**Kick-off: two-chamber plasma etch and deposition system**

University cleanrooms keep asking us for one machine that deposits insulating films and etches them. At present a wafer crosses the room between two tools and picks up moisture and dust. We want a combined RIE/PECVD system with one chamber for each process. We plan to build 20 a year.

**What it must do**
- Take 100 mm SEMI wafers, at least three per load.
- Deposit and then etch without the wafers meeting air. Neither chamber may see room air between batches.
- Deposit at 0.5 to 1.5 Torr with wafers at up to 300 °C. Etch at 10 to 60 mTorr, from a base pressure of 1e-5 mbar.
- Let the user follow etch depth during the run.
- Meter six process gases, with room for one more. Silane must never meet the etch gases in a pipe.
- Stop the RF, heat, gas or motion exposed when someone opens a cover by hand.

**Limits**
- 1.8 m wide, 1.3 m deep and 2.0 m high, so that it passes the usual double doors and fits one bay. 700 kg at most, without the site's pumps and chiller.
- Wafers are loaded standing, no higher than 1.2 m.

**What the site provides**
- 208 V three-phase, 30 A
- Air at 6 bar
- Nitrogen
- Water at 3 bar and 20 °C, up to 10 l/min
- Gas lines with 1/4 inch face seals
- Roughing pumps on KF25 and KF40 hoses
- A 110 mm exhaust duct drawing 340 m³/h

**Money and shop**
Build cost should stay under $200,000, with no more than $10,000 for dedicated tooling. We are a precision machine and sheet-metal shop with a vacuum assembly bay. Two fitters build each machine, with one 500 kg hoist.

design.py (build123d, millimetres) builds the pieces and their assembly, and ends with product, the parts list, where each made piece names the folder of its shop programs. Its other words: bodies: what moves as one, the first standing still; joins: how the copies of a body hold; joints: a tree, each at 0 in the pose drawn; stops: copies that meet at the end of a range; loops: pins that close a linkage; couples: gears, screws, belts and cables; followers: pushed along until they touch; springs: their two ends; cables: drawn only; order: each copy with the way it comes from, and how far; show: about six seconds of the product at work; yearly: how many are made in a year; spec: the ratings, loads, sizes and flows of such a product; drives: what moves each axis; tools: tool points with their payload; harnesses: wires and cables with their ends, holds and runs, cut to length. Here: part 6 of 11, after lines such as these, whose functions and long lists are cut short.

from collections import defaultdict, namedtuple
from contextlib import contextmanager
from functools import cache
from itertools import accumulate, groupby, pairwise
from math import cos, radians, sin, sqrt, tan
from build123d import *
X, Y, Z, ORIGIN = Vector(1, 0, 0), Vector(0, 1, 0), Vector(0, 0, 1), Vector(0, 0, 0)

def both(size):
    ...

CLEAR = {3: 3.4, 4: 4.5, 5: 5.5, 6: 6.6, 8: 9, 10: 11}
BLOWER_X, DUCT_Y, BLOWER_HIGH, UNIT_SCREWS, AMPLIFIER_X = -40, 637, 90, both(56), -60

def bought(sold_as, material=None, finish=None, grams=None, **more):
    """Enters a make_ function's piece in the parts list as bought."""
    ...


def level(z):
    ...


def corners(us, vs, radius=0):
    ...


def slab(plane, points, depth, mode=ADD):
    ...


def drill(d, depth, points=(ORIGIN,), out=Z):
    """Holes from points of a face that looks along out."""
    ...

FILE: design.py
@bought("fibre-optic sensor amplifier 24 V 1 W", "PC-ABS", "black plastic", 40)
def make_fibre_amplifier():
    with BuildPart() as amplifier:
        slab(level(0), corners(both(74), both(30), 3), 12)
        drill(CLEAR[5], 12, [(x, 0, 12) for x in UNIT_SCREWS])
        drill(11, 9, [(x, 0, 12) for x in UNIT_SCREWS])
    return amplifier.part


# ======== Fitting: where each copy goes, in the order of assembly
PLACES, BODIES = defaultdict(list), defaultdict(list, frame=[])
ORDER, JOINS, JOINTS, STOPS, LOOPS, SPRINGS, FOLLOWERS, DRIVES = [], [], [], [], [], [], [], []
BENCH, CARRIER = [ORDER], ["frame"]
SCREW_STANDARD = {"Cap": "ISO4762", "Button": "ISO7380", "Flat": "ISO10642", "Set": "ISO4026"}  # set screws bear on flats, and go in with a locking compound


def heading(place, way=Z):
    """A way of a place's own frame, in the product's."""
    return (place * Location(way)).position - place.position


def point(place, at):
    return (place * Location(Vector(at))).position


def numbers(vector):
    return [round(value, 4) + 0 for value in vector]


def copy(piece, place, body=None):
    """Enters one copy and gives its name."""
    PLACES[piece].append(place)
    name = f"{piece}-{len(PLACES[piece])}"
    if (body or CARRIER[-1]) != "frame":
        BODIES[body or CARRIER[-1]].append(name)
    return name


def step(names, *moves, **how):
    """One step of the order; the moves lead from the place outward."""
    if len(moves) == 1:
        how.update({"from": numbers(moves[0].normalized()), "travel": round(moves[0].length, 1)})
    elif moves:
        how["path"] = [numbers(move) for move in moves]
    BENCH[-1].append({"put": names, **how})
    return names


def fit(piece, place, *moves, body=None, **how):
    return step([copy(piece, place, body)], *moves, **how)[0]


def fit_all(piece, places, *moves, **how):
    return step([copy(piece, place) for place in places], *moves, **how)


def fit_unit(pieces, place, *moves, **how):
    return step([copy(piece, place) for piece in pieces], *moves, **how)


def join(names, other, how):
    JOINS.extend([name, other, how] for name in ([names] if isinstance(names, str) else names))


@contextmanager
def group(name, *moves):
    """What is fitted inside is built aside, and goes in as one."""
    BENCH.append([])
    yield BENCH[-1]
    steps = BENCH.pop()
    BENCH[-1].append({"group": name, "steps": steps})
    step(["@" + name], *moves)


@contextmanager
def moving(body):
    CARRIER.append(body)
    yield
    CARRIER.pop()
